We sell beds to flats with too little cupboard room, and buyers ask for a double bed with storage under the whole mattress. We need an upholstered storage bed whose mattress lifts from the foot.

1. Takes one 1600 x 2000 mm mattress (EN 1334), up to 250 mm thick, weighing 25 to 50 kg.
2. Storage at least 200 mm deep, for 50 kg of bedding.
3. Opens at least 700 mm above the base at the foot. The mattress must not push into the headboard.
4. One person works it. With a 35 kg mattress the hand force stays under 120 N, opening and closing. With any mattress in the range it stays open and stays shut by itself.
5. If whatever holds it up fails, the foot drops no more than 50 mm. It must then also bear a 300 N downward pull at the foot.
6. Carries 400 kg spread evenly, two people of 100 kg each sitting on one long edge, and one of them kneeling anywhere.
7. Stays shut without its mattress, in the showroom and when moved.
8. Takes no more than 1700 x 2200 mm of floor. Headboard top 1100 to 1300 mm high, to lean on. Mattress underside 350 to 430 mm above the floor, and at least 90 mm clear beneath for a cleaning robot.
9. Goes up a house stair in parts no larger than 1.2 x 2.3 m, and is put together with hand tools.
10. 600 a year, for dry bedrooms. It is a mid-priced bed: cost matters, but it must not feel cheap.

We have a general furniture works with wood, metal, paint and sewing shops. The usual subcontractors are within reach for sheet metal, castings, plastics, turned parts, glass, foam and fittings.

---

**One mattress, two platforms**

The stair decides the layout. A base for this mattress is 1600 wide and may not travel in one piece, so I split it down the middle into two welded half frames, each 800 x 2000. The lifting part splits too, into two platforms 744 wide. The price is a spine through the middle of the storage. Left separate, the platforms would kink the single mattress whenever one rose, so a screwed coupler near the foot makes them move as one.

**Getting the mattress past the headboard**

A plain pin hinge at the head is the cheapest choice. But at 28 degrees the top corner of a 250 mattress swings back 250 x sin 28 = 117 mm, straight into the cushion. I use a four-bar hinge instead: a short link of 95 and a long link of 234 between a base rail and a top plate. As the foot rises, the platform's head edge moves about 100 toward the foot and sinks about 40 below the rails. The mattress corner then passes the cushion with about 7 mm to spare. An 8 mm rod hoop behind each head tube keeps the mattress from sliding back. It also holds the mattress forward, so that it overhangs the foot wall by about 10 mm.

**Balancing it**

Four gas springs of 750 N push between base rails and top plates. I take the two platforms as 38 kg, to be weighed, and count moments about the point round which the platform turns at that instant.

- Shut, the springs are 92 mm in and give about 900 N each, 162 mm from that point: 4 x 900 x 0.162 = 583 Nm. Platforms and a 35 kg mattress weigh in at 788 Nm. The pull at the foot is (788 - 583) / 2.05 = 100 N plus friction.
- With 25 kg, the lightest mattress, 679 Nm still holds it shut.
- Open, the springs give 4 x 750 x 0.172 = 516 Nm against 421 Nm with 35 kg, so closing starts at (516 - 421) / 1.45 = 65 N plus friction.
- With 50 kg the weight is 505 Nm, and the springs only just hold.

Weaker springs would drop the heavy mattress and much stronger ones would throw the light one open. The lift ends where the springs are fully out, in their own oil cushion. I use only 92 of their 140 stroke.

Empty, the platforms weigh only 405 Nm and the springs would open them. A small turning catch over each foot tube holds them down.

**When the gas is gone**

A spring with a built-in lock would trust the same seals that have just failed. I put a separate red prop on each outer spring. It is a channel that turns on the lower stud, rides on the cylinder and falls onto the rod at full lift. Before closing, the user tips both props back, and they stay off until the sinking springs take them along. Its end lies 4 mm under the cylinder. That gap becomes 4 x 1453 / 172 = 34 mm at the foot, and the bending of the platforms adds to it.

With a 50 kg mattress each prop takes 505 / 0.172 / 2 = 1.5 kN, and 2.7 kN with the 300 N pull. The stud's journal, 7.9 in diameter, then sees 2700 x 9.8 / 48.4 = 550 MPa. That rules out S355, so these two studs are 42CrMo4. Such steel would split if spun over, so a lock nut holds them. The six other studs are S355 and spun over.

**Carrying people**

Shut, each platform lies on eight rests, so that sleepers load mainly the frame and not the hinges. The platform tube is 25 x 25 x 1.5 in S355. Its longest edge bay is about 740, and one sitter in the middle gives 1000 x 740 / 4 / 989 = 190 MPa. The base sides are ladders of two 20 x 20 x 1.5 rails with posts between. Two sitters send about 1.1 kN through the 400 bay by the foot leg: 550 x 200 / 607 = 180 MPa.

The deck is 9 mm plywood on six cross tubes, with a widest bay of 415. A knee on a 200 pad gives 1000 x (415/4 - 200/8) = 79 Nm. If 400 mm of width takes part, that is 15 MPa. With the knee right over a cross tube, the tube sees at most 1000 x (694/4 - 200/8) / 607 = 245 MPa, so these are S355 too. The floor is 9 mm MDF on bearers 410 apart. A 25 kg box 300 wide bends it to about 4 MPa.

Eight turned beech legs, four of them beside the spine, set the 100 mm underneath.

**How 600 a year shapes the pieces**

Rails and platform frames are CNC-bent with one radius per tube, three times its depth (60 and 75), then welded in jigs and powder coated. Holes lie in side walls at mid height where I can choose, out of the bending stress. Hinge plates and links are laser cut in two thicknesses, 5 and 4, and turn on shouldered steel rivets with nylon washers.

Rests, buffers, props and catches are injection moulded. There are 16 rests and 12 buffers in every bed, which pays for their tools; props and catches, 1200 of each a year, bear a larger tool cost apiece. The shapes keep thin walls and draft. Decks, floors, head walls and the headboard face are routed from sheet. The upholstered walls run round the foot corners, so their 12 mm boards are veneers glued up over a form. Covers are cut and sewn, then glued over foam.

Gas springs, rivet nuts, tee nuts, dowels, buttons and fasteners are bought.

**Putting it together**

The halves are bolted along the spine with six M8 bolts, through sleeves that keep the posts from being crushed. Legs go in next, then walls, floors, catches and rests, and the headboard on four bolts. Hinges are screwed to the posts and platforms to the hinges, with slots to square them. A helper holds the platforms up while the springs go on, unloaded. A slip would drop them on the fitter, so a strut for each is packed with the bed: a pine batten 40 x 40, 1130 long up to the notch that takes the 25 foot tube. Its lowest 15 mm are cut away on the head side to leave 20, which stand on the lower foot rail, between floor board and wall. The strut leaves the helper only the last 7 mm to lift. The coupler comes last.

**Check against the brief**

The model that follows still lacks two things asked for here, the fitter's struts and settable props, and that holds up its release.

1. Mattress: size met. 250 thick clears the cushion by about 7 mm as drawn. A soft one may lean back further over the narrow hoops; if a trial shows that, they must move forward.
2. Storage: met. Shut, there are 256 under the platform tubes and 249 under the coupler's screws. The hinges take strips about 67 wide beside the posts, and the rests elsewhere stand out 28. On opening, the head tube dips to about 210 above the floor boards. This sets the height of the top rails: with their top at 380 instead of 410, it would dip to 180. The deck, at 419, stays within 430. The 50 kg is met by the sum above: 4 MPa against 23 for such MDF (EN 622-5).
3. Opening: met, about 830 mm, with a soft strap hanging in it.
4. Hand force: not shown. The sums give 100 N to open and 65 N to close with 35 kg, both plus friction, but the 20 N to spare on opening are only 7% of the springs' moment, and their tolerance comes off that too. Friction is to be tested. A 50 kg mattress needs about 180 N to start. Staying shut: met, 679 Nm against 583 with 25 kg. Staying open: not shown at 50 kg, as 516 Nm against 505 is within the usual tolerance of the springs' force. Springs of 800 N would give 550 Nm open, 622 shut, and hand forces of 81 and 89 N. Before release the force has to be settled on weighed platforms, and tested. With a tenth of the gas lost I estimate the limit at 43 kg, and a heavier mattress settles on the props. Set as in point 5, they hold it at most 36 mm down, which leaves 830 - 36 = 794 mm open. To tip them back the user must first lift the foot off them, with 50 kg by (505 - 0.9 x 516) / 1.45 = 28 N plus friction. Whether one person manages that on both sides is to be tried.
5. Drop: missed by 1 to 3 mm with 50 kg, by estimate; met up to somewhere between 36 and 44 kg. I drew a 4 mm gap, because a smaller fixed one could stop a prop from falling in under a spring at its short limit. The props need ends that the fitter sets to 2 mm under the cylinders: 2 x 1453 / 172 = 17 mm instead of 34, so 53 becomes 36. How such an end is set, and locked so that it bears 2.7 kN in a moulded channel, has still to be worked out. For the 300 N pull only the studs are calculated; the whole is to be tested.
6. Loads: the sums leave room, at most 245 MPa against 355 in the steel, but the whole frame is to be tested. Spread evenly, 400 kg put 1000 N on each long platform edge, half of what two sitters put on one. Someone sitting right over a hinge also loads its links, by estimate up to 2.4 kN. That is 2400 / (10 x 4) = 60 MPa of bearing.
7. Shut without mattress: met, by the catches. The springs lift the foot with (583 - 405) / 2.05 = 87 N, or 44 x 38 / 67 = 25 MPa in each catch, a quarter of what PA6-GF30 bears.
8. Size: met. 1650 x 2107, or 2116 with the mattress; headboard 1210 and deck 419; 100 clear beneath. Leaning on the headboard isn't calculated; its stiles, bolts and head posts have to be before release.
9. Stair: met. The largest parts are the half frames, the 2.04 m walls and the headboard, 1650 x 1110. Everything fits with hand tools.
10. Volume: met by the processes chosen. Cost: not costed.

design.py (build123d, millimetres) builds the pieces and their assembly, and ends with product, the parts list, where each made piece names the folder of its shop programs. Its other words: bodies: what moves as one, the first standing still; joins: how the copies of a body hold; joints: a tree, each at 0 in the pose drawn; stops: copies that meet at the end of a range; loops: pins that close a linkage; order: each copy with the way it comes from, and how far; show: about six seconds of the product at work; carries: the load of its use; yearly: how many are made in a year; spec: the ratings, loads, sizes and flows of such a product. Part 1 of 2:

FILE: design.py
"""Upholstered storage bed, 160 x 200: two welded half frames, and two platforms on four-bar hinges with gas springs."""
from functools import cache
from math import acos, atan2, cos, degrees, radians, sqrt, tan

from build123d import *


# Half frame: x from the spine to the side, y from the foot to the head
HALF_W, HALF_L = 800, 1000  # both halves together take a 1600 x 2000 mattress (EN 1334)
LEG_H, RAIL_TOP = 100, 410
TUBE, TUBE_WALL, TUBE_R = 20, 1.5, 2
RAIL_BEND = 60
SIDE_X, SPINE_X, END_Y = HALF_W - TUBE / 2, TUBE / 2, HALF_L - TUBE / 2
LOW_Z, HIGH_Z, MID_Z = LEG_H + TUBE / 2, RAIL_TOP - TUBE / 2, (LEG_H + RAIL_TOP) / 2
BASE_H = RAIL_TOP - LEG_H
POST_L, CROSS_L, SPINE_L = BASE_H - 2 * TUBE, HALF_W - 2 * TUBE, 2 * HALF_L - TUBE
REAR_Y, MIDDLE_Y, FRONT_Y, REST_Y, CORNER_Y, HEAD_POST_X = 650, 300, 215, -505, -905, 720  # posts
JOIN_YS = (END_Y, MIDDLE_Y, TUBE - END_Y)  # the posts by which the halves are bolted together
END_XS, STUB_L = (140, 660), 45  # the platform's four corners lie on rests: on posts at the foot, on stubs at the head
BOLT_DZ, M8_CLEAR = 70, 9  # frame bolts, above and below the middle of a post
SLEEVE_D, SLEEVE_HOLE = 12, 12.2  # sleeves, welded in and dressed flush, keep the bolts from crushing the posts
BEARER_YS = [810 - 410 * k for k in range(5)]
BOSS_D, BOSS_L = 18, 20  # tapped stand-offs for hinges and rests
PLATE_T, LEG_PLATE, LEG_INSET = 4, 90, 30  # leg plates
WELD_NUT_HOLE = 10.5  # takes the centring collar of a DIN 929 M8 nut
LEG_TOP_D, LEG_MID_D, LEG_FOOT_D, LEG_EDGE = 64, 55, 38, 4
LEG_PILOT, LEG_PILOT_L, HANGER_OUT, HANGER_IN = 6, 36, 18, 32
TAB_W, TAB_T, TAB_UP, TAB_FOOT, TAB_HOLE = 18, 2, 16, 18, 5.5
SIDE_TAB_YS, FOOT_TAB_XS, HEAD_TAB_XS = [420 * k for k in range(-2, 3)], (250, 550), (320, 610)
TAB_DZ = POST_L / 2 - TAB_UP
REST, REST_DEPTH, REST_WALL, REST_RIB, REST_DRAFT, TONGUE_W, TONGUE_T = 36, BOSS_L + 4, 2.5, 1.6, 0.5, 30, 2
RIVET_HOLE, RIVET_CLEAR, RIVET_PITCH = 4.3, 5, 14  # for 4 mm blind rivets (ISO 15977): in steel before it is coated, and in what is riveted on
CATCH_X, CATCH_L, CATCH_W, CATCH_T, CATCH_LIFT, CATCH_HOLE = 465, 38, 16, 5, 3, 8.3
WAVE_H, CATCH_WASHER_T = 2, 1
CATCH_STACK = TUBE + CATCH_LIFT + CATCH_T + WAVE_H

# Walls and floors
CLOTH, HEM, HEM_W, WALL_T, WALL_FOAM, COVER_R = 1, 2, 20, 12, 8, 4
WALL_PILOT = 3.3
FLOOR_T, FLOOR_GAP, FLOOR_X, NOTCH_R = 9, 2, 6, 15
FLOOR_TIP, FLOOR_SHIFT = 14, 18  # to pass the top rails, a floor board is tipped up and drawn off the spine

# Headboard
HEAD_W, HEAD_TOP, HEAD_R, HEAD_Y = 1650, 1210, 110, 1015
HEAD_FOAM, FACE_T, BATTEN_T, STILE_W, LOW_RAIL_W, WRAP = 10, 12, 44, 120, 70, 35
FACE_Y = HEAD_Y + CLOTH + HEAD_FOAM
BATTEN_Y = FACE_Y + FACE_T
BACK_Y = BATTEN_Y + BATTEN_T
CORE_W, CORE_R = HEAD_W - 2 * (CLOTH + HEAD_FOAM), HEAD_R - CLOTH - HEAD_FOAM
CORE_Z, CORE_TOP = LEG_H + CLOTH, HEAD_TOP - 20
STILE_L, STILE_X, LOW_RAIL_L = CORE_TOP - STILE_W - CORE_Z, (CORE_W - STILE_W) / 2, CORE_W - 2 * STILE_W
DOWEL_D, DOWEL_L, DOWEL_HOLE_L, DOWEL_PITCH = 10, 50, 27, 32
TEE_HOLE, SPACER_D, SPACER_HOLE = 10, 20, 22
SEAM_Z, BUTTON_ZS, BUTTON_Y, BUTTON_D, PRONG_HOLE = 640, (805, 990), 1018, 22, 3.3
COLUMN = HEAD_W / 5
SIDE_ROLL, SIDE_Y, TOP_Y = 60, 1035, 1045  # the cushion rolls back to these at its sides and top
TUFT = [(0, 985, 1014, 8), (15, 981, 1008, 5), (40, 978, 997, 3), (90, 976, 986, 1), (COLUMN / 2, 975, 982, 0)]  # from a seam: y of crest, y of fold, dip of the top

# Platform, as it lies when shut
FRAME, FRAME_WALL, FRAME_R, FRAME_BEND = 25, 1.5, 2.5, 75
FRAME_GAP = 8  # to the side rail and the spine
FRAME_W, FRAME_L = CROSS_L - 2 * FRAME_GAP - FRAME, 1910  # on the tube's centre line
FRAME_X, FRAME_Z = HALF_W / 2, RAIL_TOP - FRAME / 2
SLAT_YS, SLAT_L, SLAT_Z = (-845, -595, -335, -30, 385, 800), FRAME_W - FRAME, (FRAME - TUBE) / 2
DECK_T, DECK_RIVET_X, DECK_NOTCH = 9, 280, 190
BUFFER_L, BUFFER_T, BUFFER_ARM, BARB = 30, 4.5, 2.5, FRAME_R + 0.5
BARB_SLOPE, BARB_LAND = 25, 0.8  # the catch leans off square, so that it closes on the corner of a coated tube of any size within tolerance
BUFFER_YS, HEAD_BUFFER_XS, FOOT_BUFFER_X = ((325, -630), (325, -385)), (110, -20), -42  # right platform, left platform
STRAP_W, STRAP_T, STRAP_NECK, STRAP_L, STRAP_LOOP = 38, 1.5, 45, 150, 22
HOOP_D, HOOP_BEND, HOOP_W, HOOP_TOP = 8, 20, 160, 180  # mattress stop
HOOP_Y = (FRAME_L + FRAME + HOOP_D) / 2
COUPLER_Y, COUPLER_L, COUPLER_T, COUPLER_FOOT, COUPLER_PITCH, COUPLER_NUT_RIM = -815, 120, 2, 28, 80, 1.5
M6_CLEAR, ADJUST = 6.6, 4  # slots in the coupler and the top plates let the fitter square the platforms
REST_Z = RAIL_TOP - FRAME - REST / 2

# Hinge: points are (y, z) with the platform shut
SHORT_LOW, SHORT_TOP = Vector(705, 300), Vector(788, 346)
LONG_LOW, LONG_TOP = Vector(415, 270), Vector(635, 349)
SPRING_TOP, SPRING_ANGLE = Vector(475, 360), 62  # the spring's angle when open
RAIL_BOLTS = Vector(REAR_Y, 293), Vector(FRONT_Y, 238)
PLATE_BOLTS = Vector(530, FRAME_Z), Vector(705, FRAME_Z)
SWING = 37  # of the long link, from shut to open
HINGE_T, LINK_W, RAIL_W, LOBE, WAIST_Z, PIVOT_HOLE, TAIL_HOLE = 5, 24, 36, 15, 363, 10.2, 8.2
PIVOT_D, PIVOT_HEAD_D, PIVOT_HEAD_H, PIVOT_EDGE, TAIL_D, CLINCH_D, CLINCH_H = 10, 16, 3, 1.5, 8, 11, 2
WASHER_T, PLAY, NUT_RIM = 2, 0.3, 0.6
NUT_HOLE, COUPLER_NUT_HOLE = 11.2, 9.2  # for M8 and M6 rivet nuts, 11 and 9 once coated
SHOULDER = WASHER_T + PLATE_T + 2 * PLAY
RAIL_FACE = BOSS_L + HINGE_T  # depths from the post's face
PLATE_BACK = RAIL_FACE + SHOULDER + WASHER_T
PLATE_FACE = PLATE_BACK + HINGE_T
SPRING_DEPTH = 46
SPRING_L, STROKE, ROD_D, CYLINDER_D, CYLINDER_L = 365, 140, 8, 18, 182  # gas spring of the 8/18 series with flat eyes
EYE_D, EYE_T, EYE_L, EYE_NECK, EYE_SHOULDER, EYE_HOLE = 16, 10, 20, 12.8, 14.4, 8.1
STUD_D, COLLAR_D, STUD_THREAD, STUD_THREAD_L = 7.9, 16, 6, 11
PROP_TAIL_L, PROP_TAIL_CHAMFER = 16, 0.9  # the prop stud's M8 end and its nut behind the rail
PROP_W, PROP_SLOT, PROP_BACK, PROP_R, PROP_HOLE, PROP_FORK, PROP_DRAFT = 19, 11, 8, 13, 8.2, 25, 0.15
PROP_GAP, GRIP_X, GRIP_L, GRIP_H = 4, 90, 70, 8
PROP_L = SPRING_L - EYE_L - CYLINDER_L - PROP_GAP
PROP_SWING, PROP_RIDE_SHUT, PROP_RIDE_OPEN = 45, 17, 8  # from the rod: tipped back on its heel, and riding on the cylinder

BOTTOM = (Align.CENTER, Align.CENTER, Align.MIN)
TOP = (Align.CENTER, Align.CENTER, Align.MAX)


def polar(length, angle):
    return Vector(length, 0).rotate(Axis.Z, angle)


def heading(start, end):
    return degrees(atan2((end - start).Y, (end - start).X))


# The four-bar chain when open
LONG_L, SHORT_L, PLATE_SPAN = (LONG_TOP - LONG_LOW).length, (SHORT_TOP - SHORT_LOW).length, (SHORT_TOP - LONG_TOP).length
LONG_ANGLE = heading(LONG_LOW, LONG_TOP) + SWING
LONG_OPEN = LONG_LOW + polar(LONG_L, LONG_ANGLE)
DIAGONAL = (LONG_OPEN - SHORT_LOW).length
SHORT_ANGLE = heading(SHORT_LOW, LONG_OPEN) - degrees(acos((SHORT_L**2 + DIAGONAL**2 - PLATE_SPAN**2) / (2 * SHORT_L * DIAGONAL)))
SHORT_OPEN = SHORT_LOW + polar(SHORT_L, SHORT_ANGLE)
TILT = heading(LONG_TOP, SHORT_TOP) - heading(LONG_OPEN, SHORT_OPEN)
SPRING_OPEN = LONG_OPEN + (SPRING_TOP - LONG_TOP).rotate(Axis.Z, -TILT)
SPRING_LOW = SPRING_OPEN - polar(SPRING_L, SPRING_ANGLE)  # the lift ends in the springs' own oil cushion, and they go on and off unloaded
RAISED = Pos(0, LONG_OPEN.X, LONG_OPEN.Y) * Rot(-TILT, 0, 0) * Pos(0, -LONG_TOP.X, -LONG_TOP.Y)
OPEN_STOP = SHORT_LOW + Vector(30, (LINK_W + PIVOT_D) / 2 + 1.2).rotate(Axis.Z, SHORT_ANGLE)  # meets the link only while the hinge has no spring on it
SHUT_STOP = LONG_LOW + Vector(42, -(LINK_W + PIVOT_D) / 2 - 0.5).rotate(Axis.Z, LONG_ANGLE - SWING)  # meets the link only while the hinge has no platform on it


# ---- Half frame

def tube_section(size, wall, radius):
    with BuildSketch() as section:
        RectangleRounded(size, size, radius)
        RectangleRounded(size - 2 * wall, size - 2 * wall, radius - wall, mode=Mode.SUBTRACT)
    return section.sketch


def straight_tube(plane, length):
    with BuildPart() as tube:
        with BuildSketch(plane):
            add(tube_section(TUBE, TUBE_WALL, TUBE_R))
        extrude(amount=length / 2, both=True)
    return tube.part


def drill(holes, d, depth):
    """The drills of holes that are given as (point, direction)."""
    return [Solid.make_cylinder(d / 2, depth, Plane(point, z_dir=way)) for point, way in holes]


SIDE_RIVETS = [((HALF_W - TUBE, y + d, 0), (1, 0, 0)) for y in (FRONT_Y, REST_Y) for d in (-RIVET_PITCH / 2, RIVET_PITCH / 2)]
FOOT_RIVETS = [((x + d, TUBE - HALF_L, 0), (0, -1, 0)) for x in END_XS for d in (-RIVET_PITCH / 2, RIVET_PITCH / 2)]
HEAD_RIVETS = [((x - HALF_W / 2, -TUBE / 2, 0), (0, 1, 0)) for (x, _, _), _ in FOOT_RIVETS]
SPINE_RIVETS = [((TUBE / 2, y - TUBE / 2, 0), (-1, 0, 0)) for (_, y, _), _ in SIDE_RIVETS]
CATCH_HOLES = [((CATCH_X, -END_Y, TUBE / 2), (0, 0, -1))]
POST_HOLES = [((TUBE / 2, 0, z), (-1, 0, 0)) for z in (-BOLT_DZ, BOLT_DZ)]


def make_bottom_rail():
    with BuildPart() as rail:
        with BuildLine():
            FilletPolyline((0, -END_Y), (SIDE_X, -END_Y), (SIDE_X, HALF_L), radius=RAIL_BEND)
        with BuildSketch(Plane.YZ), Locations((-END_Y, 0)):
            add(tube_section(TUBE, TUBE_WALL, TUBE_R))
        sweep()
    return rail.part


def make_top_rail():
    with BuildPart() as rail:
        add(make_bottom_rail())
        add(drill(SIDE_RIVETS + FOOT_RIVETS, RIVET_HOLE, TUBE / 2), mode=Mode.SUBTRACT)
        add(drill(CATCH_HOLES, CATCH_HOLE, TUBE), mode=Mode.SUBTRACT)
    return rail.part


def make_spine():
    """One piece for top and bottom; the top one takes the rests' rivets."""
    with BuildPart() as rail:
        add(straight_tube(Plane.XZ, SPINE_L))
        add(drill(SPINE_RIVETS, RIVET_HOLE, TUBE / 2), mode=Mode.SUBTRACT)
    return rail.part


def make_cross_rail():
    return straight_tube(Plane.YZ, CROSS_L)


def make_head_rail():
    with BuildPart() as rail:
        add(make_cross_rail())
        add(drill(HEAD_RIVETS, RIVET_HOLE, TUBE / 2), mode=Mode.SUBTRACT)
    return rail.part


def make_stub():
    return straight_tube(Plane.XY, STUB_L)


def make_post():
    return straight_tube(Plane.XY, POST_L)


def make_bolt_post():
    with BuildPart() as post:
        add(make_post())
        add(drill(POST_HOLES, SLEEVE_HOLE, TUBE), mode=Mode.SUBTRACT)
    return post.part


def make_sleeve():
    with BuildPart() as sleeve:
        Cylinder(SLEEVE_D / 2, TUBE)
        Hole(M8_CLEAR / 2)
    return sleeve.part


def make_boss():
    with BuildPart() as boss:
        Cylinder(BOSS_D / 2, BOSS_L, align=BOTTOM)
        Hole(8 / 2)  # M8
    return boss.part


def make_leg_plate():
    """A gusset whose round corner fits inside the bend of the bottom rail."""
    far = LEG_INSET - LEG_PLATE
    with BuildPart() as plate:
        with BuildSketch() as outline:
            Polygon((LEG_INSET, LEG_INSET), (far, LEG_INSET), (far, 0), (0, far), (LEG_INSET, far), align=None)
            fillet(outline.vertices().sort_by_distance((LEG_INSET, LEG_INSET, 0))[0], RAIL_BEND - TUBE / 2)
        extrude(amount=PLATE_T)
        Hole(WELD_NUT_HOLE / 2)
    return plate.part


def make_leg():
    with BuildPart() as leg:
        with BuildSketch(Plane.XZ) as half:
            with BuildLine():
                Polyline((LEG_TOP_D / 2, LEG_H), (0, LEG_H), (0, 0), (LEG_FOOT_D / 2, 0))
                ThreePointArc((LEG_FOOT_D / 2, 0), (LEG_MID_D / 2, LEG_H / 2), (LEG_TOP_D / 2, LEG_H))
            make_face()
            fillet(half.vertices().sort_by_distance((LEG_FOOT_D / 2, 0, 0))[0], LEG_EDGE)
        revolve(axis=Axis.Z)
        with Locations((0, 0, LEG_H)):
            Hole(LEG_PILOT / 2, LEG_PILOT_L)
    return leg.part


def strip(path, radius, thickness, width):
    """A strip bent along a centre line of (y, z) corners, its width along x."""
    with BuildPart() as bent:
        with BuildLine(Plane.YZ) as line:
            FilletPolyline(*path, radius=radius)
        with BuildSketch(Plane((0, *path[0]), x_dir=(1, 0, 0), z_dir=(0, *(b - a for a, b in zip(*path[:2]))))):
            Rectangle(width, thickness)
        sweep(path=line.wire())
    return bent.part


TAB_PATH = [(0, TAB_T / 2), (TAB_UP - TAB_T / 2, TAB_T / 2), (TAB_UP - TAB_T / 2, TAB_FOOT)]


def make_tab():
    with BuildPart() as tab:
        add(strip(TAB_PATH, 1.5 * TAB_T, TAB_T, TAB_W))
        Cylinder(TAB_W / 2, TAB_T, align=BOTTOM)
        Hole(TAB_HOLE / 2)
    return tab.part


def make_rest():
    """The block on which the shut platform lies: it sits over a boss, and its tongue is riveted to the top rail."""
    size, ring = REST + 0.1, BOSS_D / 2 + 0.3
    with BuildPart() as pocket:
        with BuildSketch():
            RectangleRounded(size - 2 * REST_WALL, size - 2 * REST_WALL, 2.5)
            Circle(ring + REST_RIB, mode=Mode.SUBTRACT)
            Rectangle(size, REST_RIB, mode=Mode.SUBTRACT)
            Rectangle(REST_RIB, size, mode=Mode.SUBTRACT)
            Circle(ring)
        extrude(amount=BOSS_L, taper=REST_DRAFT)
        Cone(ring + 4.5, ring + 4, 4, align=BOTTOM)  # clears the boss's weld
    with BuildPart() as rest:
        with BuildSketch():
            RectangleRounded(size, size, 5)
        extrude(amount=REST_DEPTH, taper=REST_DRAFT)
        fillet(rest.edges().group_by(Axis.Z)[-1], 2)
        with BuildSketch(), Locations((0, RAIL_TOP - 1 - REST_Z)):
            RectangleRounded(TONGUE_W, FRAME + 4, 3, align=(Align.CENTER, Align.MAX))
        extrude(amount=TONGUE_T)
        add(pocket.part, mode=Mode.SUBTRACT)
        Hole(M8_CLEAR / 2)
        with Locations((0, HIGH_Z - REST_Z)), GridLocations(RIVET_PITCH, 0, 2, 1):
            Hole(RIVET_CLEAR / 2)
    return rest.part


def make_catch():
    # Turned over the foot tube, it keeps a platform shut while there is no mattress on it
    with BuildPart() as catch:
        with BuildSketch():
            SlotCenterPoint((CATCH_L / 2 - CATCH_W / 4, 0), (0, 0), CATCH_W)
        extrude(amount=CATCH_T, taper=1)
        with BuildSketch(Plane.XY.offset(CATCH_T)):
            SlotCenterPoint((23, 0), (12, 0), 2.4)  # finger rib
        extrude(amount=3, taper=3)
        with BuildSketch():
            Circle(CATCH_W / 2 - 1)
        extrude(amount=-CATCH_LIFT, taper=2)
        Hole(CATCH_HOLE / 2)
    return catch.part


# ---- Walls and floors

def wall_layer(inner, outer, height, short=0, radius=0):
    """A layer that runs along the foot, round the corner and up the side; inner and outer count from the frame."""
    with BuildPart() as layer:
        with BuildLine():
            FilletPolyline((short, -HALF_L), (HALF_W, -HALF_L), (HALF_W, HEAD_Y - short), radius=RAIL_BEND + TUBE / 2)
        with BuildSketch(Plane.YZ.offset(short)) as section:
            with Locations((-HALF_L - (inner + outer) / 2, 0)):
                Rectangle(outer - inner, height)
            if radius:
                fillet(section.vertices().group_by(Axis.X)[0], radius)
        sweep()
    return layer.part


WALL_H, PAD_OUT = BASE_H - 2 * CLOTH, HEM + WALL_T + WALL_FOAM
WALL_HOLES = [((HALF_W + HEM, y, z), (1, 0, 0)) for y in SIDE_TAB_YS for z in (-TAB_DZ, TAB_DZ)]
WALL_HOLES += [((x, -HALF_L - HEM, z), (0, -1, 0)) for x in FOOT_TAB_XS for z in (-TAB_DZ, TAB_DZ)]


def make_wall_board():
    """Thin veneers, glued up round the corner over a form."""
    with BuildPart() as board:
        add(wall_layer(HEM, HEM + WALL_T, WALL_H, CLOTH))
        add(drill(WALL_HOLES, WALL_PILOT, WALL_T), mode=Mode.SUBTRACT)
    return board.part


def make_wall_foam():
    return wall_layer(HEM + WALL_T, PAD_OUT, WALL_H, CLOTH)


def make_wall_cover():
    """It wraps round all edges and ends in a folded hem on the back of the board."""
    crease = HEM / 2 - 0.2, HEM / 2 + 0.2
    with BuildPart() as cover:
        add(wall_layer(0, PAD_OUT + CLOTH, BASE_H, 0, COVER_R))
        add(wall_layer(*crease, BASE_H + 2, -1), mode=Mode.SUBTRACT)
        add(wall_layer(*crease, BASE_H - 2 * (HEM_W - CLOTH), HEM_W - CLOTH))
        add(wall_layer(HEM, PAD_OUT, WALL_H, CLOTH, COVER_R - CLOTH), mode=Mode.SUBTRACT)
        add(wall_layer(-1, HEM + 1, BASE_H - 2 * HEM_W, HEM_W), mode=Mode.SUBTRACT)
    return cover.part


def make_head_wall():
    with BuildPart() as wall:
        with BuildSketch(), Locations((HALF_W / 2, 0)):
            Rectangle(HALF_W - 2 * CLOTH, BASE_H)
        extrude(amount=-WALL_T)
        with Locations(*[(x, y) for x in HEAD_TAB_XS for y in (-TAB_DZ, TAB_DZ)]):
            Hole(WALL_PILOT / 2)
        with Locations((HEAD_POST_X, -BOLT_DZ), (HEAD_POST_X, BOLT_DZ)):
            Hole(SPACER_HOLE / 2)
    return wall.part


def make_floor():
    """It laps onto the lower spine rail, and is notched round the spine's posts and to pass the bosses."""
    edge, end = HALF_W - TUBE - FLOOR_GAP, HALF_L - TUBE - FLOOR_GAP
    notch, tipped = 2 * (BOSS_L + FLOOR_GAP), [round((x - FLOOR_SHIFT) / cos(radians(FLOOR_TIP))) for x in END_XS]
    with BuildPart() as floor:
        with BuildSketch() as outline:
            Polygon((FLOOR_X, -end), (edge, -end), (edge, end), (FLOOR_X, end), align=None)
            fillet(outline.vertices().sort_by_distance((edge, -end, 0))[0], RAIL_BEND - TUBE / 2)
            with Locations(*[(x, y) for x in (FLOOR_X, edge) for y in (REAR_Y, FRONT_Y, REST_Y)], *[(FLOOR_X, y) for y in JOIN_YS[1:]]):
                RectangleRounded(notch, 2 * NOTCH_R, 7, mode=Mode.SUBTRACT)
            with Locations(*[(x, y) for x in tipped for y in (-end, end)]):
                RectangleRounded(2 * NOTCH_R, notch, 7, mode=Mode.SUBTRACT)
        extrude(amount=FLOOR_T)
    return floor.part


# ---- Headboard

def headboard_outline(width, bottom, top, radius):
    with BuildSketch() as outline:
        with Locations((0, bottom)):
            Rectangle(width, top - bottom, align=(Align.CENTER, Align.MIN))
        fillet(outline.vertices().group_by(Axis.Y)[-1], radius)
    return outline.sketch


def headboard_slab(width, bottom, top, radius, front, back):
    with BuildPart() as slab:
        with BuildSketch(Plane.XZ.offset(-back)):
            add(headboard_outline(width, bottom, top, radius))
        extrude(amount=back - front)
    return slab.part


HEAD_BOLTS = [(s * HEAD_POST_X, MID_Z + dz) for s in (1, -1) for dz in (-BOLT_DZ, BOLT_DZ)]
BUTTONS = [(k * COLUMN / 2, z) for z in BUTTON_ZS for k in (-3, -1, 1, 3)]

DOWEL_PAIR = (-DOWEL_PITCH / 2, DOWEL_PITCH / 2)
STILE_TOP_HOLES = [((d, 0, STILE_L), (0, 0, -1)) for d in DOWEL_PAIR]
STILE_EDGE_HOLES = [((-STILE_W / 2, 0, LOW_RAIL_W / 2 + d), (1, 0, 0)) for d in DOWEL_PAIR]
STILE_BOLT_HOLES = [((x - STILE_X, BATTEN_T / 2, z - CORE_Z), (0, -1, 0)) for x, z in HEAD_BOLTS[:2]]
LOW_RAIL_HOLES = [((s * LOW_RAIL_L / 2, 0, d), (-s, 0, 0)) for s in (1, -1) for d in DOWEL_PAIR]
CROWN_HOLES = [((s * STILE_X + d, 0, BATTEN_T / 2), (0, 1, 0)) for s in (1, -1) for d in DOWEL_PAIR]

def make_stile():
    with BuildPart() as stile:
        Box(STILE_W, BATTEN_T, STILE_L, align=BOTTOM)
        add(drill(STILE_TOP_HOLES + STILE_EDGE_HOLES, DOWEL_D, DOWEL_HOLE_L), mode=Mode.SUBTRACT)
        add(drill(STILE_BOLT_HOLES, TEE_HOLE, BATTEN_T), mode=Mode.SUBTRACT)
    return stile.part


def make_low_rail():
    with BuildPart() as rail:
        Box(LOW_RAIL_L, BATTEN_T, LOW_RAIL_W)
        add(drill(LOW_RAIL_HOLES, DOWEL_D, DOWEL_HOLE_L), mode=Mode.SUBTRACT)
    return rail.part


def make_crown_rail():
    with BuildPart() as rail:
        with BuildSketch():
            add(headboard_outline(CORE_W, 0, STILE_W, CORE_R))
        extrude(amount=BATTEN_T)
        add(drill(CROWN_HOLES, DOWEL_D, DOWEL_HOLE_L), mode=Mode.SUBTRACT)
    return rail.part


def make_face_board():
    with BuildPart() as board:
        with BuildSketch():
            add(headboard_outline(CORE_W, CORE_Z, CORE_TOP, CORE_R))
        extrude(amount=FACE_T)
        with Locations(*HEAD_BOLTS):
            Hole(TEE_HOLE / 2)
        with Locations(*BUTTONS):
            Hole(PRONG_HOLE / 2)
    return board.part


def make_back_cloth():
    with BuildPart() as cloth:
        with BuildSketch():
            add(headboard_outline(CORE_W, CORE_Z + HEAD_FOAM, CORE_TOP, CORE_R))
        extrude(amount=CLOTH)
    return cloth.part


def make_spacer():
    with BuildPart() as spacer:
        Cylinder(SPACER_D / 2, FACE_Y - HALF_L, align=BOTTOM)
        Hole(M8_CLEAR / 2)
    return spacer.part


def cushion_section(x, crest, fold, hem, top, back):
    """An upright cut through three pillows, one above the other; crest, fold, hem and back are y."""
    low, high = BUTTON_ZS
    swell = lambda a, b: (8 * crest - a - b) / 6
    with BuildLine(Plane.YZ.offset(x)) as section:
        Bezier((hem, SEAM_Z), (swell(hem, fold), SEAM_Z + 35), (swell(hem, fold), low - 40), (fold, low))
        Bezier((fold, low), (swell(fold, fold), low + 40), (swell(fold, fold), high - 40), (fold, high))
        Bezier((fold, high), (swell(fold, fold), high + 30), (crest, top - 60), (crest, top), (TOP_Y, top))
        Polyline((TOP_Y, top), (back, top), (back, SEAM_Z), (hem, SEAM_Z))
    return section.wire()


@cache
def column(inset, side=0):
    """A column of the cushion, less inset at its front, back, top and any outer side: the middle one, or the one at the right (1) or left (-1) end."""
    if side < 0:
        return mirror(column(inset, 1), Plane.YZ, mode=Mode.PRIVATE)
    back = BACK_Y + CLOTH - inset
    rows = [(u, crest + inset, fold + inset, HEAD_Y + inset, HEAD_TOP - dip - inset, back) for u, crest, fold, dip in TUFT]
    _, crest, fold, hem, _, _ = rows[-1]
    if side:
        for d in (HEAD_R, 80, 55, 35, 20, 10, 4, 1):  # the roll round the corner, up to the flat side
            left = lambda radius: sqrt(1 - max(1 - d / radius, 0) ** 2)
            rolled = lambda y, radius: SIDE_Y - (SIDE_Y - y) * left(radius)
            top = HEAD_TOP - HEAD_R + (HEAD_R - inset) * left(HEAD_R)
            rows.append((COLUMN + 1 - d - inset * (HEAD_R - d) / (HEAD_R - 1), rolled(crest, SIDE_ROLL), rolled(fold, SIDE_ROLL), rolled(hem, SIDE_Y - HEAD_Y), top, back))
    else:
        rows += [(COLUMN - u, *rest) for u, *rest in rows[-2::-1]]
    return Pos((2 * side - 0.5) * COLUMN, 0) * Solid.make_loft([cushion_section(*row) for row in rows])


def tufted(columns, inset):
    with BuildPart() as pad:
        add(columns)
        with Locations(Plane.XZ.offset(-BUTTON_Y - inset)), Locations(*BUTTONS):
            Cone(BUTTON_D / 2 + 1 + inset / 2, BUTTON_D / 2 + 51 + inset / 2, 55, align=BOTTOM, mode=Mode.SUBTRACT)
    return pad.part


MIDDLE_COLUMNS = [Pos(k * COLUMN, 0) for k in (-1, 0, 1)]


def cushion():
    """The pad under the covers, five columns wide."""
    return tufted([*[place * column(CLOTH) for place in MIDDLE_COLUMNS], column(CLOTH, 1), column(CLOTH, -1)], CLOTH)


def back_opening(front, back):
    return headboard_slab(HEAD_W - 2 * WRAP, LEG_H + WRAP, HEAD_TOP - WRAP - HEAD_FOAM, HEAD_R - WRAP, front, back)


def make_cushion_foam():
    with BuildPart() as foam:
        add(cushion())
        add(headboard_slab(CORE_W, CORE_Z, CORE_TOP, CORE_R, FACE_Y, BACK_Y + 5), mode=Mode.SUBTRACT)
    return foam.part


def make_cushion_cover(side=0):
    """The cloth of one column. The five are sewn together, and the buttons draw their seams down."""
    with BuildPart() as cover:
        add(tufted(column(0, side), 0))
        add(tufted(column(CLOTH, side), CLOTH), mode=Mode.SUBTRACT)
        add(back_opening(BACK_Y - 5, BACK_Y + 5), mode=Mode.SUBTRACT)
    return cover.part


def make_right_cover():
    return make_cushion_cover(1)


def make_left_cover():
    return make_cushion_cover(-1)


def panel(inset, top=SEAM_Z):
    """The plain lower panel, less inset at its front, back, sides and bottom."""
    with BuildPart() as pad:
        with BuildSketch(Plane.XY.offset(LEG_H + inset)) as plan:
            with Locations((0, HEAD_Y + inset)):
                Rectangle(HEAD_W - 2 * inset, BACK_Y + CLOTH - HEAD_Y - 2 * inset, align=(Align.CENTER, Align.MIN))
            fillet(plan.vertices().group_by(Axis.Y)[0], 2 * HEAD_FOAM + CLOTH - inset)
        extrude(amount=top - LEG_H - inset)
    return pad.part


SPACER_HOLES = [((x, HEAD_Y - 5, z), (0, 1, 0)) for x, z in HEAD_BOLTS]


def make_panel_foam():
    with BuildPart() as foam:
        add(panel(CLOTH))
        add(Pos(0, 0, -2 * HEAD_FOAM) * panel(CLOTH + HEAD_FOAM, HEAD_TOP), mode=Mode.SUBTRACT)
        with Locations((0, BACK_Y, 0)):
            Box(CORE_W, BATTEN_T, HEAD_TOP, align=BOTTOM, mode=Mode.SUBTRACT)
        add(drill(SPACER_HOLES, SPACER_HOLE, 30), mode=Mode.SUBTRACT)
    return foam.part


def make_panel_cover():
    # Its seam to the cushion runs on round the headboard's sides
    with BuildPart() as cover:
        add(panel(0))
        add(panel(CLOTH), mode=Mode.SUBTRACT)
        add(back_opening(BACK_Y - 5, BACK_Y + 5), mode=Mode.SUBTRACT)
        add(drill(SPACER_HOLES, SPACER_HOLE, 30), mode=Mode.SUBTRACT)
    return cover.part


# ---- Platform

# The tube's ends meet in the middle of the head end
FRAME_SEAM = 1  # a butt weld fills this gap, which is drawn open
NUT_HOLES = [((s * SLAT_L / 2, bolt.X, 0), (s, 0, 0)) for s in (1, -1) for bolt in PLATE_BOLTS]
COUPLER_HOLES = [((-FRAME_W / 2, COUPLER_Y + d / 2, -FRAME / 2), (0, 0, 1)) for d in (-COUPLER_PITCH, COUPLER_PITCH)]
SLAT_HOLES = [((x, 0, TUBE / 2), (0, 0, -1)) for x in (-DECK_RIVET_X, DECK_RIVET_X)]


def make_platform_frame():
    """The coupler's holes go through both walls, so that the right frame, turned over, is the left one."""
    x, y = FRAME_W / 2, FRAME_L / 2
    with BuildPart() as frame:
        with BuildLine():
            FilletPolyline((FRAME_SEAM / 2, y), (x, y), (x, -y), (-x, -y), (-x, y), (-FRAME_SEAM / 2, y), radius=FRAME_BEND)
        with BuildSketch(Plane.YZ.offset(FRAME_SEAM / 2)), Locations((y, 0)):
            add(tube_section(FRAME, FRAME_WALL, FRAME_R))
        sweep()
        add(drill(NUT_HOLES, NUT_HOLE, FRAME / 2), mode=Mode.SUBTRACT)
        add(drill(COUPLER_HOLES, COUPLER_NUT_HOLE, FRAME), mode=Mode.SUBTRACT)
    return frame.part


def make_mattress_stop():
    """A hoop behind the head tube. It holds the mattress clear of the headboard, and stands well above the rails when the head end has sunk."""
    leg = [(HOOP_Y, -FRAME / 2), (HOOP_Y, HOOP_TOP)]
    with BuildPart() as hoop:
        with BuildLine():
            FilletPolyline(*[(-HOOP_W / 2, *p) for p in leg], *[(HOOP_W / 2, *p) for p in leg[::-1]], radius=HOOP_BEND)
        with BuildSketch(Plane.XY.offset(-FRAME / 2)), Locations((-HOOP_W / 2, HOOP_Y)):
            Circle(HOOP_D / 2)
        sweep()
    return hoop.part


def make_cross_tube():
    with BuildPart() as tube:
        add(straight_tube(Plane.YZ, SLAT_L))
        add(drill(SLAT_HOLES, RIVET_HOLE, TUBE / 2), mode=Mode.SUBTRACT)
    return tube.part


DECK_RIVETS = [(x, y) for y in SLAT_YS for x in (-DECK_RIVET_X, DECK_RIVET_X)]


def make_deck():
    """It lies on the cross tubes and on half of the frame all round; the notch clears the strap and the catch."""
    with BuildPart() as deck:
        with BuildSketch():
            RectangleRounded(FRAME_W, FRAME_L, FRAME_BEND)
            with Locations((0, -FRAME_L / 2)):
                RectangleRounded(DECK_NOTCH, FRAME + 6, 7, mode=Mode.SUBTRACT)
        extrude(amount=DECK_T)
        with Locations(*DECK_RIVETS):
            Hole(RIVET_CLEAR / 2)
    return deck.part


def make_buffer():
    """It clips over the platform's tube from outside, and its sloping heel guides the tube down between the rails. The upper arm ends short of the deck."""
    h, mouth, lead = FRAME / 2, FRAME / 2 - BARB, 6
    back, out, tip = h + BUFFER_T, h + BUFFER_ARM, h + (BARB - 1) * tan(radians(BARB_SLOPE))
    inside = [(1.5, h), (h - 1, h), (h, h - 1), (h, 1 - h), (h - 1, -h), (1 - h, -h), (-h, 1 - h), (-tip, -mouth), (-tip - BARB_LAND, -mouth), (-h - lead, -h - 0.3)]
    with BuildPart() as buffer:
        with BuildSketch():
            Polygon(*inside, (-h - lead, -out), (h + 1.5, -out), (back, -h / 2), (back, h), (back - BUFFER_ARM, out), (1.5, out), align=None)
        extrude(amount=BUFFER_L / 2, both=True, taper=0.5)
    return buffer.part


STRAP_BEND = FRAME_R + STRAP_T / 2


def strap_path():
    """Round the foot tube and off its lower outer edge, so that it reaches out over the foot wall; then into the loop, which is bar-tacked at the neck."""
    h, layer = (FRAME + STRAP_T) / 2, STRAP_T + 0.2

    def hanging(across, down):
        point = Vector(-h - layer, STRAP_T - h) + Vector(across, -down).rotate(Axis.Z, TILT)
        return point.X, point.Y

    return [(-h, h - 4), (-h, -h), (h, -h), (h, h), (-h - layer, h), hanging(0, 0), hanging(0, STRAP_NECK),
            hanging(-STRAP_LOOP / 2, 2 * STRAP_NECK), hanging(-STRAP_LOOP / 3, STRAP_L), hanging(STRAP_LOOP / 3, STRAP_L),
            hanging(STRAP_LOOP / 2 + layer, 2 * STRAP_NECK), hanging(layer, STRAP_NECK), hanging(layer, 8)]


def make_strap():
    return strip(strap_path(), STRAP_BEND, STRAP_T, STRAP_W)


COUPLER_X = FRAME_X - FRAME_W / 2
COUPLER_WALL, COUPLER_RISE = COUPLER_X - (FRAME + ADJUST + COUPLER_T) / 2, COUPLER_NUT_RIM + FRAME + 3 + COUPLER_T / 2
COUPLER_PATH = [(-COUPLER_WALL - COUPLER_FOOT, -COUPLER_T / 2), (-COUPLER_WALL, -COUPLER_T / 2), (-COUPLER_WALL, COUPLER_RISE),
                (COUPLER_WALL, COUPLER_RISE), (COUPLER_WALL, -COUPLER_T / 2), (COUPLER_WALL + COUPLER_FOOT, -COUPLER_T / 2)]
COUPLER_SCREWS = [(x / 2, y) for y in (-COUPLER_X, COUPLER_X) for x in (-COUPLER_PITCH, COUPLER_PITCH)]


def coupler_slots(places):
    """Lengthwise in one foot and crosswise in the other."""
    with BuildSketch() as slots:
        for pair, angle in ((places[:2], 0), (places[2:], 90)):
            with Locations(*pair):
                SlotCenterToCenter(ADJUST, M6_CLEAR, angle)
    return slots.sketch


def make_coupler():
    """A hat that bridges the spine and makes both platforms rise as one; unscrewed, it lets the halves part."""
    with BuildPart() as coupler:
        add(strip(COUPLER_PATH, 1.5 * COUPLER_T, COUPLER_T, COUPLER_L))
        with BuildSketch():
            add(coupler_slots(COUPLER_SCREWS))
        extrude(amount=-COUPLER_T, mode=Mode.SUBTRACT)
    return coupler.part


# ---- Hinge

def make_link(length):
    with BuildPart() as link:
        with BuildSketch(), Locations((length / 2, 0)):
            SlotCenterToCenter(length, LINK_W)
        extrude(amount=PLATE_T / 2, both=True)
        with Locations((0, 0), (length, 0)):
            Hole(PIVOT_HOLE / 2)
    return link.part


def make_long_link():
    return make_link(LONG_L)


def make_short_link():
    return make_link(SHORT_L)


def make_base_rail():
    """Its origin is the long link's pivot."""
    front, r = RAIL_BOLTS[1], RAIL_W / 2
    corners = [front + (-r, -30), SPRING_LOW + (30, -26), LONG_LOW + (0, -24), SHORT_LOW + (r, 2 - r), SHORT_LOW + (r, r - 6), OPEN_STOP + (6, LOBE), OPEN_STOP + (-LOBE, LOBE),
               RAIL_BOLTS[0] + (-r, r), LONG_LOW + (0, LOBE), front + (-r, r + 4)]
    with BuildPart() as rail:
        with BuildSketch() as outline:
            Polygon(*[c - LONG_LOW for c in corners], align=None)
            fillet(outline.vertices(), 12)
        extrude(amount=HINGE_T / 2, both=True)
        with Locations(*[p - LONG_LOW for p in RAIL_BOLTS]):
            Hole(M8_CLEAR / 2)
        with Locations(*[p - LONG_LOW for p in (SHORT_LOW, LONG_LOW, OPEN_STOP, SHUT_STOP, SPRING_LOW)]):
            Hole(TAIL_HOLE / 2)
    return rail.part


def make_top_plate():
    """Its origin is the long link's pivot."""
    top = RAIL_TOP - 2
    corners = [(SPRING_TOP.X + LOBE, top), SPRING_TOP + (-LOBE, 12), SPRING_TOP + (-LOBE, -LOBE), SPRING_TOP + (12, -LOBE), (SPRING_TOP.X + 55, WAIST_Z),
               (LONG_TOP.X - 55, WAIST_Z), LONG_TOP + (-12, -LOBE), LONG_TOP + (12, -LOBE), (LONG_TOP.X + 55, WAIST_Z),
               (SHORT_TOP.X - 50, WAIST_Z), SHORT_TOP + (-10, -LOBE), SHORT_TOP + (LOBE, -LOBE), SHORT_TOP + (LOBE, 12), (SHORT_TOP.X - 30, top)]
    with BuildPart() as plate:
        with BuildSketch() as outline:
            Polygon(*[Vector(c) - LONG_TOP for c in corners], align=None)
            fillet(outline.vertices(), 12)
            with Locations(*[p - LONG_TOP for p in PLATE_BOLTS]):
                SlotCenterToCenter(ADJUST, M8_CLEAR, mode=Mode.SUBTRACT)
        extrude(amount=HINGE_T / 2, both=True)
        with Locations(*[p - LONG_TOP for p in (SHORT_TOP, LONG_TOP, SPRING_TOP)]):
            Hole(TAIL_HOLE / 2)
    return plate.part


def rivet_tail(is_set):
    """It passes through a plate below z = 0, and is spun over behind it."""
    with BuildPart() as tail:
        Cylinder(TAIL_D / 2, HINGE_T + (0 if is_set else CLINCH_H * (CLINCH_D / TAIL_D) ** 2), align=TOP)
        if is_set:
            with Locations((0, 0, -HINGE_T)):
                Cylinder(CLINCH_D / 2, CLINCH_H, align=TOP)
    return tail.part


def make_pivot_rivet(is_set=True):
    with BuildPart() as rivet:
        Cylinder(PIVOT_D / 2, SHOULDER, align=BOTTOM)
        with Locations((0, 0, SHOULDER)):
            Cylinder(PIVOT_HEAD_D / 2, PIVOT_HEAD_H, align=BOTTOM)
        fillet(rivet.edges().group_by(Axis.Z)[-1], PIVOT_EDGE)
        add(rivet_tail(is_set))
    return rivet.part


def stud_sizes(face, width):
    """Collar and journal of a stud that stands on that face and carries something of that width."""
    return SPRING_DEPTH - width / 2 - PLAY - face, width + 2 * PLAY


TOP_STUD, LOW_STUD, PROP_STUD = stud_sizes(PLATE_FACE, EYE_T), stud_sizes(RAIL_FACE, EYE_T), stud_sizes(RAIL_FACE, PROP_W)


def stud_pin(collar, journal):
    """The journal for the spring's eye, and the thread for its nut."""
    with BuildPart() as pin:
        Cylinder(STUD_D / 2, collar + journal, align=BOTTOM)
        Cylinder(STUD_THREAD / 2, collar + journal + STUD_THREAD_L, align=BOTTOM)  # M6
        chamfer(pin.edges().group_by(Axis.Z)[-1], 0.7)
        with Locations((0, 0, collar + journal)):  # thread relief
            Cylinder(STUD_THREAD / 2, 2, align=BOTTOM, mode=Mode.SUBTRACT)
            Cylinder(STUD_THREAD / 2 - 0.7, 2, align=BOTTOM)
    return pin.part


def make_stud(collar, journal, is_set=True):
    with BuildPart() as stud:
        Cylinder(COLLAR_D / 2, collar, align=BOTTOM)
        add([stud_pin(collar, journal), rivet_tail(is_set)])
    return stud.part


def make_top_stud():
    return make_stud(*TOP_STUD)


def make_low_stud():
    return make_stud(*LOW_STUD)


def make_prop_stud():
    """Too hard to be spun over: a lock nut holds it to the rail, and its collar takes a spanner."""
    with BuildPart() as stud:
        with BuildSketch():
            RegularPolygon(COLLAR_D / 2, 6, major_radius=False)
        extrude(amount=PROP_STUD[0])
        add(stud_pin(*PROP_STUD))
        Cylinder(TAIL_D / 2, PROP_TAIL_L, align=TOP)  # M8
        chamfer(stud.edges().group_by(Axis.Z)[0], PROP_TAIL_CHAMFER)
    return stud.part


def prop_room(draft, start, end):
    """A gap between the prop's cheeks, wider at the top if draft is positive."""
    top, bottom = PROP_SLOT / 2 + draft, PROP_SLOT / 2 - draft
    with BuildPart() as room:
        with BuildSketch(Plane.YZ.offset(start)):
            Polygon((PROP_R, top), (-PROP_R, bottom), (-PROP_R, -bottom), (PROP_R, -top), align=None)
        extrude(amount=end - start)
    return room.part


def prop_slot():
    """Room for the rod along the channel, and for the eye's shoulder to swing."""
    window = PROP_FORK - EYE_L / 2
    with BuildPart() as room:
        add(prop_room(-PROP_DRAFT, EYE_L, PROP_L))
        with BuildSketch():
            Polygon((0, -PROP_R), (PROP_L, -PROP_R), (PROP_L, ROD_D / 2), (0, ROD_D / 2), align=None)
        extrude(amount=PROP_W, both=True, mode=Mode.INTERSECT)
        with BuildSketch(Plane.XZ.offset(PROP_R)), Locations((PROP_FORK - window / 2, 0)):
            RectangleRounded(window, EYE_SHOULDER + 1, 1)
        extrude(amount=-2 * PROP_R, taper=0.5)
    return room.part


def prop_pocket():
    """Room for the rod's eye. Its floor is the heel, which meets the eye's neck when the prop is tipped back."""
    with BuildPart() as room:
        add(prop_room(PROP_DRAFT, -PROP_R, EYE_L))
        with BuildSketch():
            with Locations(polar(EYE_NECK / 2, -90 - PROP_SWING)):
                Rectangle(4 * PROP_R, PROP_R, -PROP_SWING, align=(Align.CENTER, Align.MAX))
            Circle(EYE_D / 2 + 1, mode=Mode.SUBTRACT)
            with Locations((3, 0)):
                Rectangle(4 * PROP_R, 4 * PROP_R, align=(Align.MAX, Align.CENTER), mode=Mode.INTERSECT)
        extrude(amount=PROP_W, both=True, mode=Mode.SUBTRACT)
    return room.part

def make_prop():
    """A channel that rides on the spring's cylinder and drops onto the rod at full lift; if the gas is lost, the cylinder lands on its end.
    Tipped back past upright, it stays off until the sinking spring throws it onto the cylinder again."""
    w, narrow, short = PROP_W / 2, PROP_W / 2 - PROP_DRAFT, PROP_L - PROP_DRAFT
    with BuildPart() as prop:
        with BuildSketch(Plane.YZ.offset(-PROP_R)):
            Polygon((0, w), (-PROP_R, narrow), (-PROP_R, -narrow), (0, -w), (PROP_R, -narrow), (PROP_R, narrow), align=None)
        extrude(amount=PROP_L + PROP_R)
        with BuildSketch():
            Circle(PROP_R)
            Polygon((0, -PROP_R), (short, -PROP_R), (PROP_L, 0), (short, PROP_BACK), (PROP_FORK, PROP_BACK), (0, PROP_R), align=None)
        extrude(amount=w, both=True, mode=Mode.INTERSECT)
        with BuildSketch(Plane.XZ.offset(-PROP_BACK)), Locations((GRIP_X, 0)):
            SlotOverall(GRIP_L, 3)  # finger rib
        extrude(amount=-GRIP_H, taper=2)
        add([prop_slot(), prop_pocket()], mode=Mode.SUBTRACT)
        Hole(PROP_HOLE / 2)
    return prop.part


# ---- Bought parts

def spring_eye():
    with BuildPart() as eye:
        with BuildSketch():
            Circle(EYE_D / 2)
            Rectangle(EYE_L - 3, EYE_NECK, align=(Align.MIN, Align.CENTER))
        extrude(amount=EYE_T / 2, both=True)
        with Locations(Plane.YZ.offset(EYE_L)):
            Cylinder(EYE_SHOULDER / 2, 3, align=TOP)
        Hole(EYE_HOLE / 2)
    return eye.part


def make_spring_cylinder():
    with BuildPart() as cylinder:
        with Locations(Plane.YZ.offset(EYE_L)):
            Cylinder(CYLINDER_D / 2, CYLINDER_L, align=BOTTOM)
        fillet(cylinder.edges().filter_by(GeomType.CIRCLE), 1.5)
        with Locations(Plane.YZ.offset(EYE_L + CYLINDER_L)):
            Hole(ROD_D / 2 + 0.1, CYLINDER_L - 6)
        add(spring_eye())
    return cylinder.part


def make_spring_rod():
    with BuildPart() as rod:
        with Locations(Plane.YZ.offset(EYE_L)):
            Cylinder(ROD_D / 2, SPRING_L - STROKE - 2 * EYE_L - 8, align=BOTTOM)
        add(spring_eye())
    return rod.part


def make_hex_bolt(length):
    with BuildPart() as bolt:  # M8
        with BuildSketch():
            RegularPolygon(13 / 2, 6, major_radius=False)
        extrude(amount=5.3)
        Cylinder(8 / 2, length, align=TOP)
    return bolt.part


def make_round_head(d, length, head, height):
    """A button-head or pan-head screw."""
    with BuildPart() as screw:
        Cylinder(head / 2, height, align=BOTTOM)
        fillet(screw.edges().group_by(Axis.Z)[-1], 0.8 * height)
        Cylinder(d / 2, length, align=TOP)
        with BuildSketch(Plane.XY.offset(height)):
            RegularPolygon(0.3 * d, 6, major_radius=False)
        extrude(amount=-height / 2, mode=Mode.SUBTRACT)
    return screw.part


def make_nut(d, flats, height, collar=0):
    with BuildPart() as nut:
        with BuildSketch():
            RegularPolygon(flats / 2, 6, major_radius=False)
        extrude(amount=height)
        Cylinder(0.46 * flats, height + collar, align=BOTTOM)
        Hole(d / 2)
    return nut.part


def make_weld_nut():
    with BuildPart() as nut:
        add(make_nut(8, 14, 6.5))
        Cylinder(WELD_NUT_HOLE / 2 - 0.05, 0.9, align=TOP)
        Hole(8 / 2)
    return nut.part


def make_washer(bore, outside, thickness):
    with BuildPart() as washer:
        Cylinder(outside / 2, thickness, align=BOTTOM)
        Hole(bore / 2)
    return washer.part


def make_tee_nut():
    with BuildPart() as nut:  # M8 x 15
        Cylinder(22 / 2, 1.5, align=BOTTOM)
        Cylinder(9.8 / 2, 13.5, align=TOP)
        Hole(8 / 2)
    return nut.part


def make_rivet_nut(d, head, rim, body, length, neck, threaded):
    with BuildPart() as nut:
        Cylinder(head / 2, rim, align=BOTTOM)
        Cylinder(body / 2, length - rim, align=TOP)
        chamfer(nut.edges().group_by(Axis.Z)[0], 0.4)
        with Locations((0, 0, -0.6)), PolarLocations(body / 2, 24):  # knurl
            Box(0.3, 0.06 * body, length, align=TOP, mode=Mode.SUBTRACT)
        Hole(d / 2)
        with Locations((0, 0, rim)):
            Hole(neck / 2, length - threaded)
    return nut.part


def make_blind_rivet(grip):
    with BuildPart() as rivet:
        Cylinder(8 / 2, 1.4, align=BOTTOM)
        fillet(rivet.edges().group_by(Axis.Z)[-1], 1)
        Cylinder(4 / 2, grip, align=TOP)
        with Locations((0, 0, -grip)):
            Cylinder(5.8 / 2, 4, align=TOP)
    return rivet.part


def make_hanger_bolt():
    with BuildPart() as bolt:
        Cylinder(8 / 2, HANGER_OUT, align=BOTTOM)
        Cylinder(8 / 2, HANGER_IN, align=TOP)
    return bolt.part


def make_dowel():
    with BuildPart() as dowel:
        Cylinder(DOWEL_D / 2, DOWEL_L)
        chamfer(dowel.edges().filter_by(GeomType.CIRCLE), 1)
    return dowel.part


def make_button():
    # Its two prongs pass through the face board and are bent flat behind it
    with BuildPart() as button:
        Cylinder(BUTTON_D / 2, 8, align=BOTTOM)
        fillet(button.edges().group_by(Axis.Z)[-1], 7)
        Box(1.2, 3, BATTEN_Y - BUTTON_Y, align=TOP)
        with Locations((0, 0, BUTTON_Y - BATTEN_Y)):
            Box(36, 3, 0.6, align=TOP)
    return button.part


# ---- Places: the right half first, then the left

SIDES = (1, -1)
HINGES = [(HALF_W - TUBE, -1), (TUBE, 1), (-TUBE, -1), (TUBE - HALF_W, 1)]  # x of the posts' face, and the way into the box
OUTER, INNER = HINGES[::3], HINGES[1:3]


def facing(x, y, z, way, up=(0, 0, 1)):
    """Its own z points that way, and its own y up."""
    return Location(Plane((x, y, z), x_dir=Vector(up).cross(Vector(way)), z_dir=way))


def handed(x, y, z):
    """On the right, and turned over on the left."""
    return [Pos(x, y, z), Pos(-x, y, z) * Rot(0, 180, 0)]


def flat(hinge, depth, point, angle=0):
    return facing(hinge[0] + hinge[1] * depth, point.X, point.Y, (1, 0, 0)) * Rot(0, 0, angle)


def axial(hinge, depth, point, way=1):
    return facing(hinge[0] + hinge[1] * depth, point.X, point.Y, (way * hinge[1], 0, 0))


def ahead(places, z, x=0, y=0):
    return [place * Pos(x, y, z) for place in places]


POST_XYS = [*[(x, y) for x in (SIDE_X, SPINE_X) for y in (REAR_Y, FRONT_Y, REST_Y)], *[(x, -END_Y) for x in END_XS], *[(SIDE_X, y) for y in (MIDDLE_Y, END_Y, CORNER_Y)]]
POSTS = [Pos(s * x, y, MID_Z) for s in SIDES for x, y in POST_XYS]
BOLT_POSTS = [p for s in SIDES for p in (*[Pos(s * SPINE_X, y, MID_Z) for y in JOIN_YS], Pos(s * HEAD_POST_X, END_Y, MID_Z) * Rot(0, 0, 90))]
CROSS_RAILS = [Pos(s * HALF_W / 2, y, LOW_Z) for s in SIDES for y in (*BEARER_YS, END_Y)]
STUBS = [Pos(s * x, END_Y, RAIL_TOP - TUBE - STUB_L / 2) for s in SIDES for x in END_XS]
OUT_X, IN_X, BESIDE = HALF_W - TUBE - LEG_INSET, TUBE + LEG_INSET, TUBE / 2 + LEG_INSET
LEG_SPOTS = [(OUT_X, BESIDE - END_Y, -90), (OUT_X, BEARER_YS[0] + BESIDE, -90),
             (IN_X, BEARER_YS[0] + BESIDE, 180), (IN_X, BEARER_YS[3] - BESIDE, 90)]  # the legs under the spine
LEG_PLATES = [Pos(s * x, y, LEG_H) * Rot(0, 0, 45 + s * (turn - 45)) for s in SIDES for x, y, turn in LEG_SPOTS]
TAB_SPOTS = [*[(HALF_W + HEM, y, -1, 0) for y in SIDE_TAB_YS], *[(x, -HALF_L - HEM, 0, 1) for x in FOOT_TAB_XS], *[(x, HALF_L + HEM, 0, -1) for x in HEAD_TAB_XS]]
TABS = [facing(s * x, y, MID_Z + up * TAB_DZ, (s * dx, dy, 0), (0, 0, up)) for s in SIDES for x, y, dx, dy in TAB_SPOTS for up in (-1, 1)]
RAIL_SEATS = [axial(h, 0, p) for h in HINGES for p in RAIL_BOLTS]
REST_SEATS = [axial(h, 0, Vector(y, REST_Z)) for h in HINGES for y in (FRONT_Y, REST_Y)]
REST_SEATS += [facing(s * x, way * (TUBE - HALF_L), REST_Z, (0, way, 0)) for way in (1, -1) for s in SIDES for x in END_XS]
REST_RIVETS = [seat * Pos(d / 2, HIGH_Z - REST_Z, TONGUE_T) for seat in REST_SEATS for d in (-RIVET_PITCH, RIVET_PITCH)]
JOINS = [facing(0, y, MID_Z + dz, (1, 0, 0)) for y in JOIN_YS for dz in (-BOLT_DZ, BOLT_DZ)]
SLEEVES = [post * facing(0, 0, dz, (1, 0, 0)) for post in BOLT_POSTS for dz in (-BOLT_DZ, BOLT_DZ)]
CATCHES = [Pos(s * CATCH_X, -END_Y, RAIL_TOP + CATCH_LIFT) for s in SIDES]
CATCH_FEET = ahead(CATCHES, -CATCH_LIFT - TUBE)
MOUNTS = [facing(x, HALF_L, z, (0, 1, 0)) for x, z in HEAD_BOLTS]
FRONT = lambda y, z=0: facing(0, y, z, (0, -1, 0))
DOWELS = [*[facing(s * LOW_RAIL_L / 2, BATTEN_Y + BATTEN_T / 2, CORE_Z + LOW_RAIL_W / 2 + d, (1, 0, 0)) for s in SIDES for d in DOWEL_PAIR],
          *[Pos(s * STILE_X + d, BATTEN_Y + BATTEN_T / 2, CORE_Z + STILE_L) for s in SIDES for d in DOWEL_PAIR]]
PLATFORMS = [RAISED * Pos(s * FRAME_X, 0, FRAME_Z) for s in SIDES]
BUFFERS = [platform * place for platform, ys, x in zip(PLATFORMS, BUFFER_YS, HEAD_BUFFER_XS) for place in (
    *[facing(s * FRAME_W / 2, y, 0, (0, -s, 0)) for s in SIDES for y in ys], facing(FOOT_BUFFER_X, -FRAME_L / 2, 0, (-1, 0, 0)), facing(x, FRAME_L / 2, 0, (1, 0, 0)))]
COUPLER = RAISED * Pos(0, COUPLER_Y, RAIL_TOP - FRAME - COUPLER_NUT_RIM) * Rot(0, 0, 90)
COUPLER_SEATS = [COUPLER * Pos(x, y) * Rot(0, 180, 0) for x, y in COUPLER_SCREWS]
PIVOTS = [place for h in HINGES for place in (*[axial(h, RAIL_FACE, p) for p in (SHORT_LOW, LONG_LOW)], *[axial(h, PLATE_BACK, p, -1) for p in (SHORT_OPEN, LONG_OPEN)])]
STOP_PINS = [axial(h, RAIL_FACE, p) for h in HINGES for p in (OPEN_STOP, SHUT_STOP)]
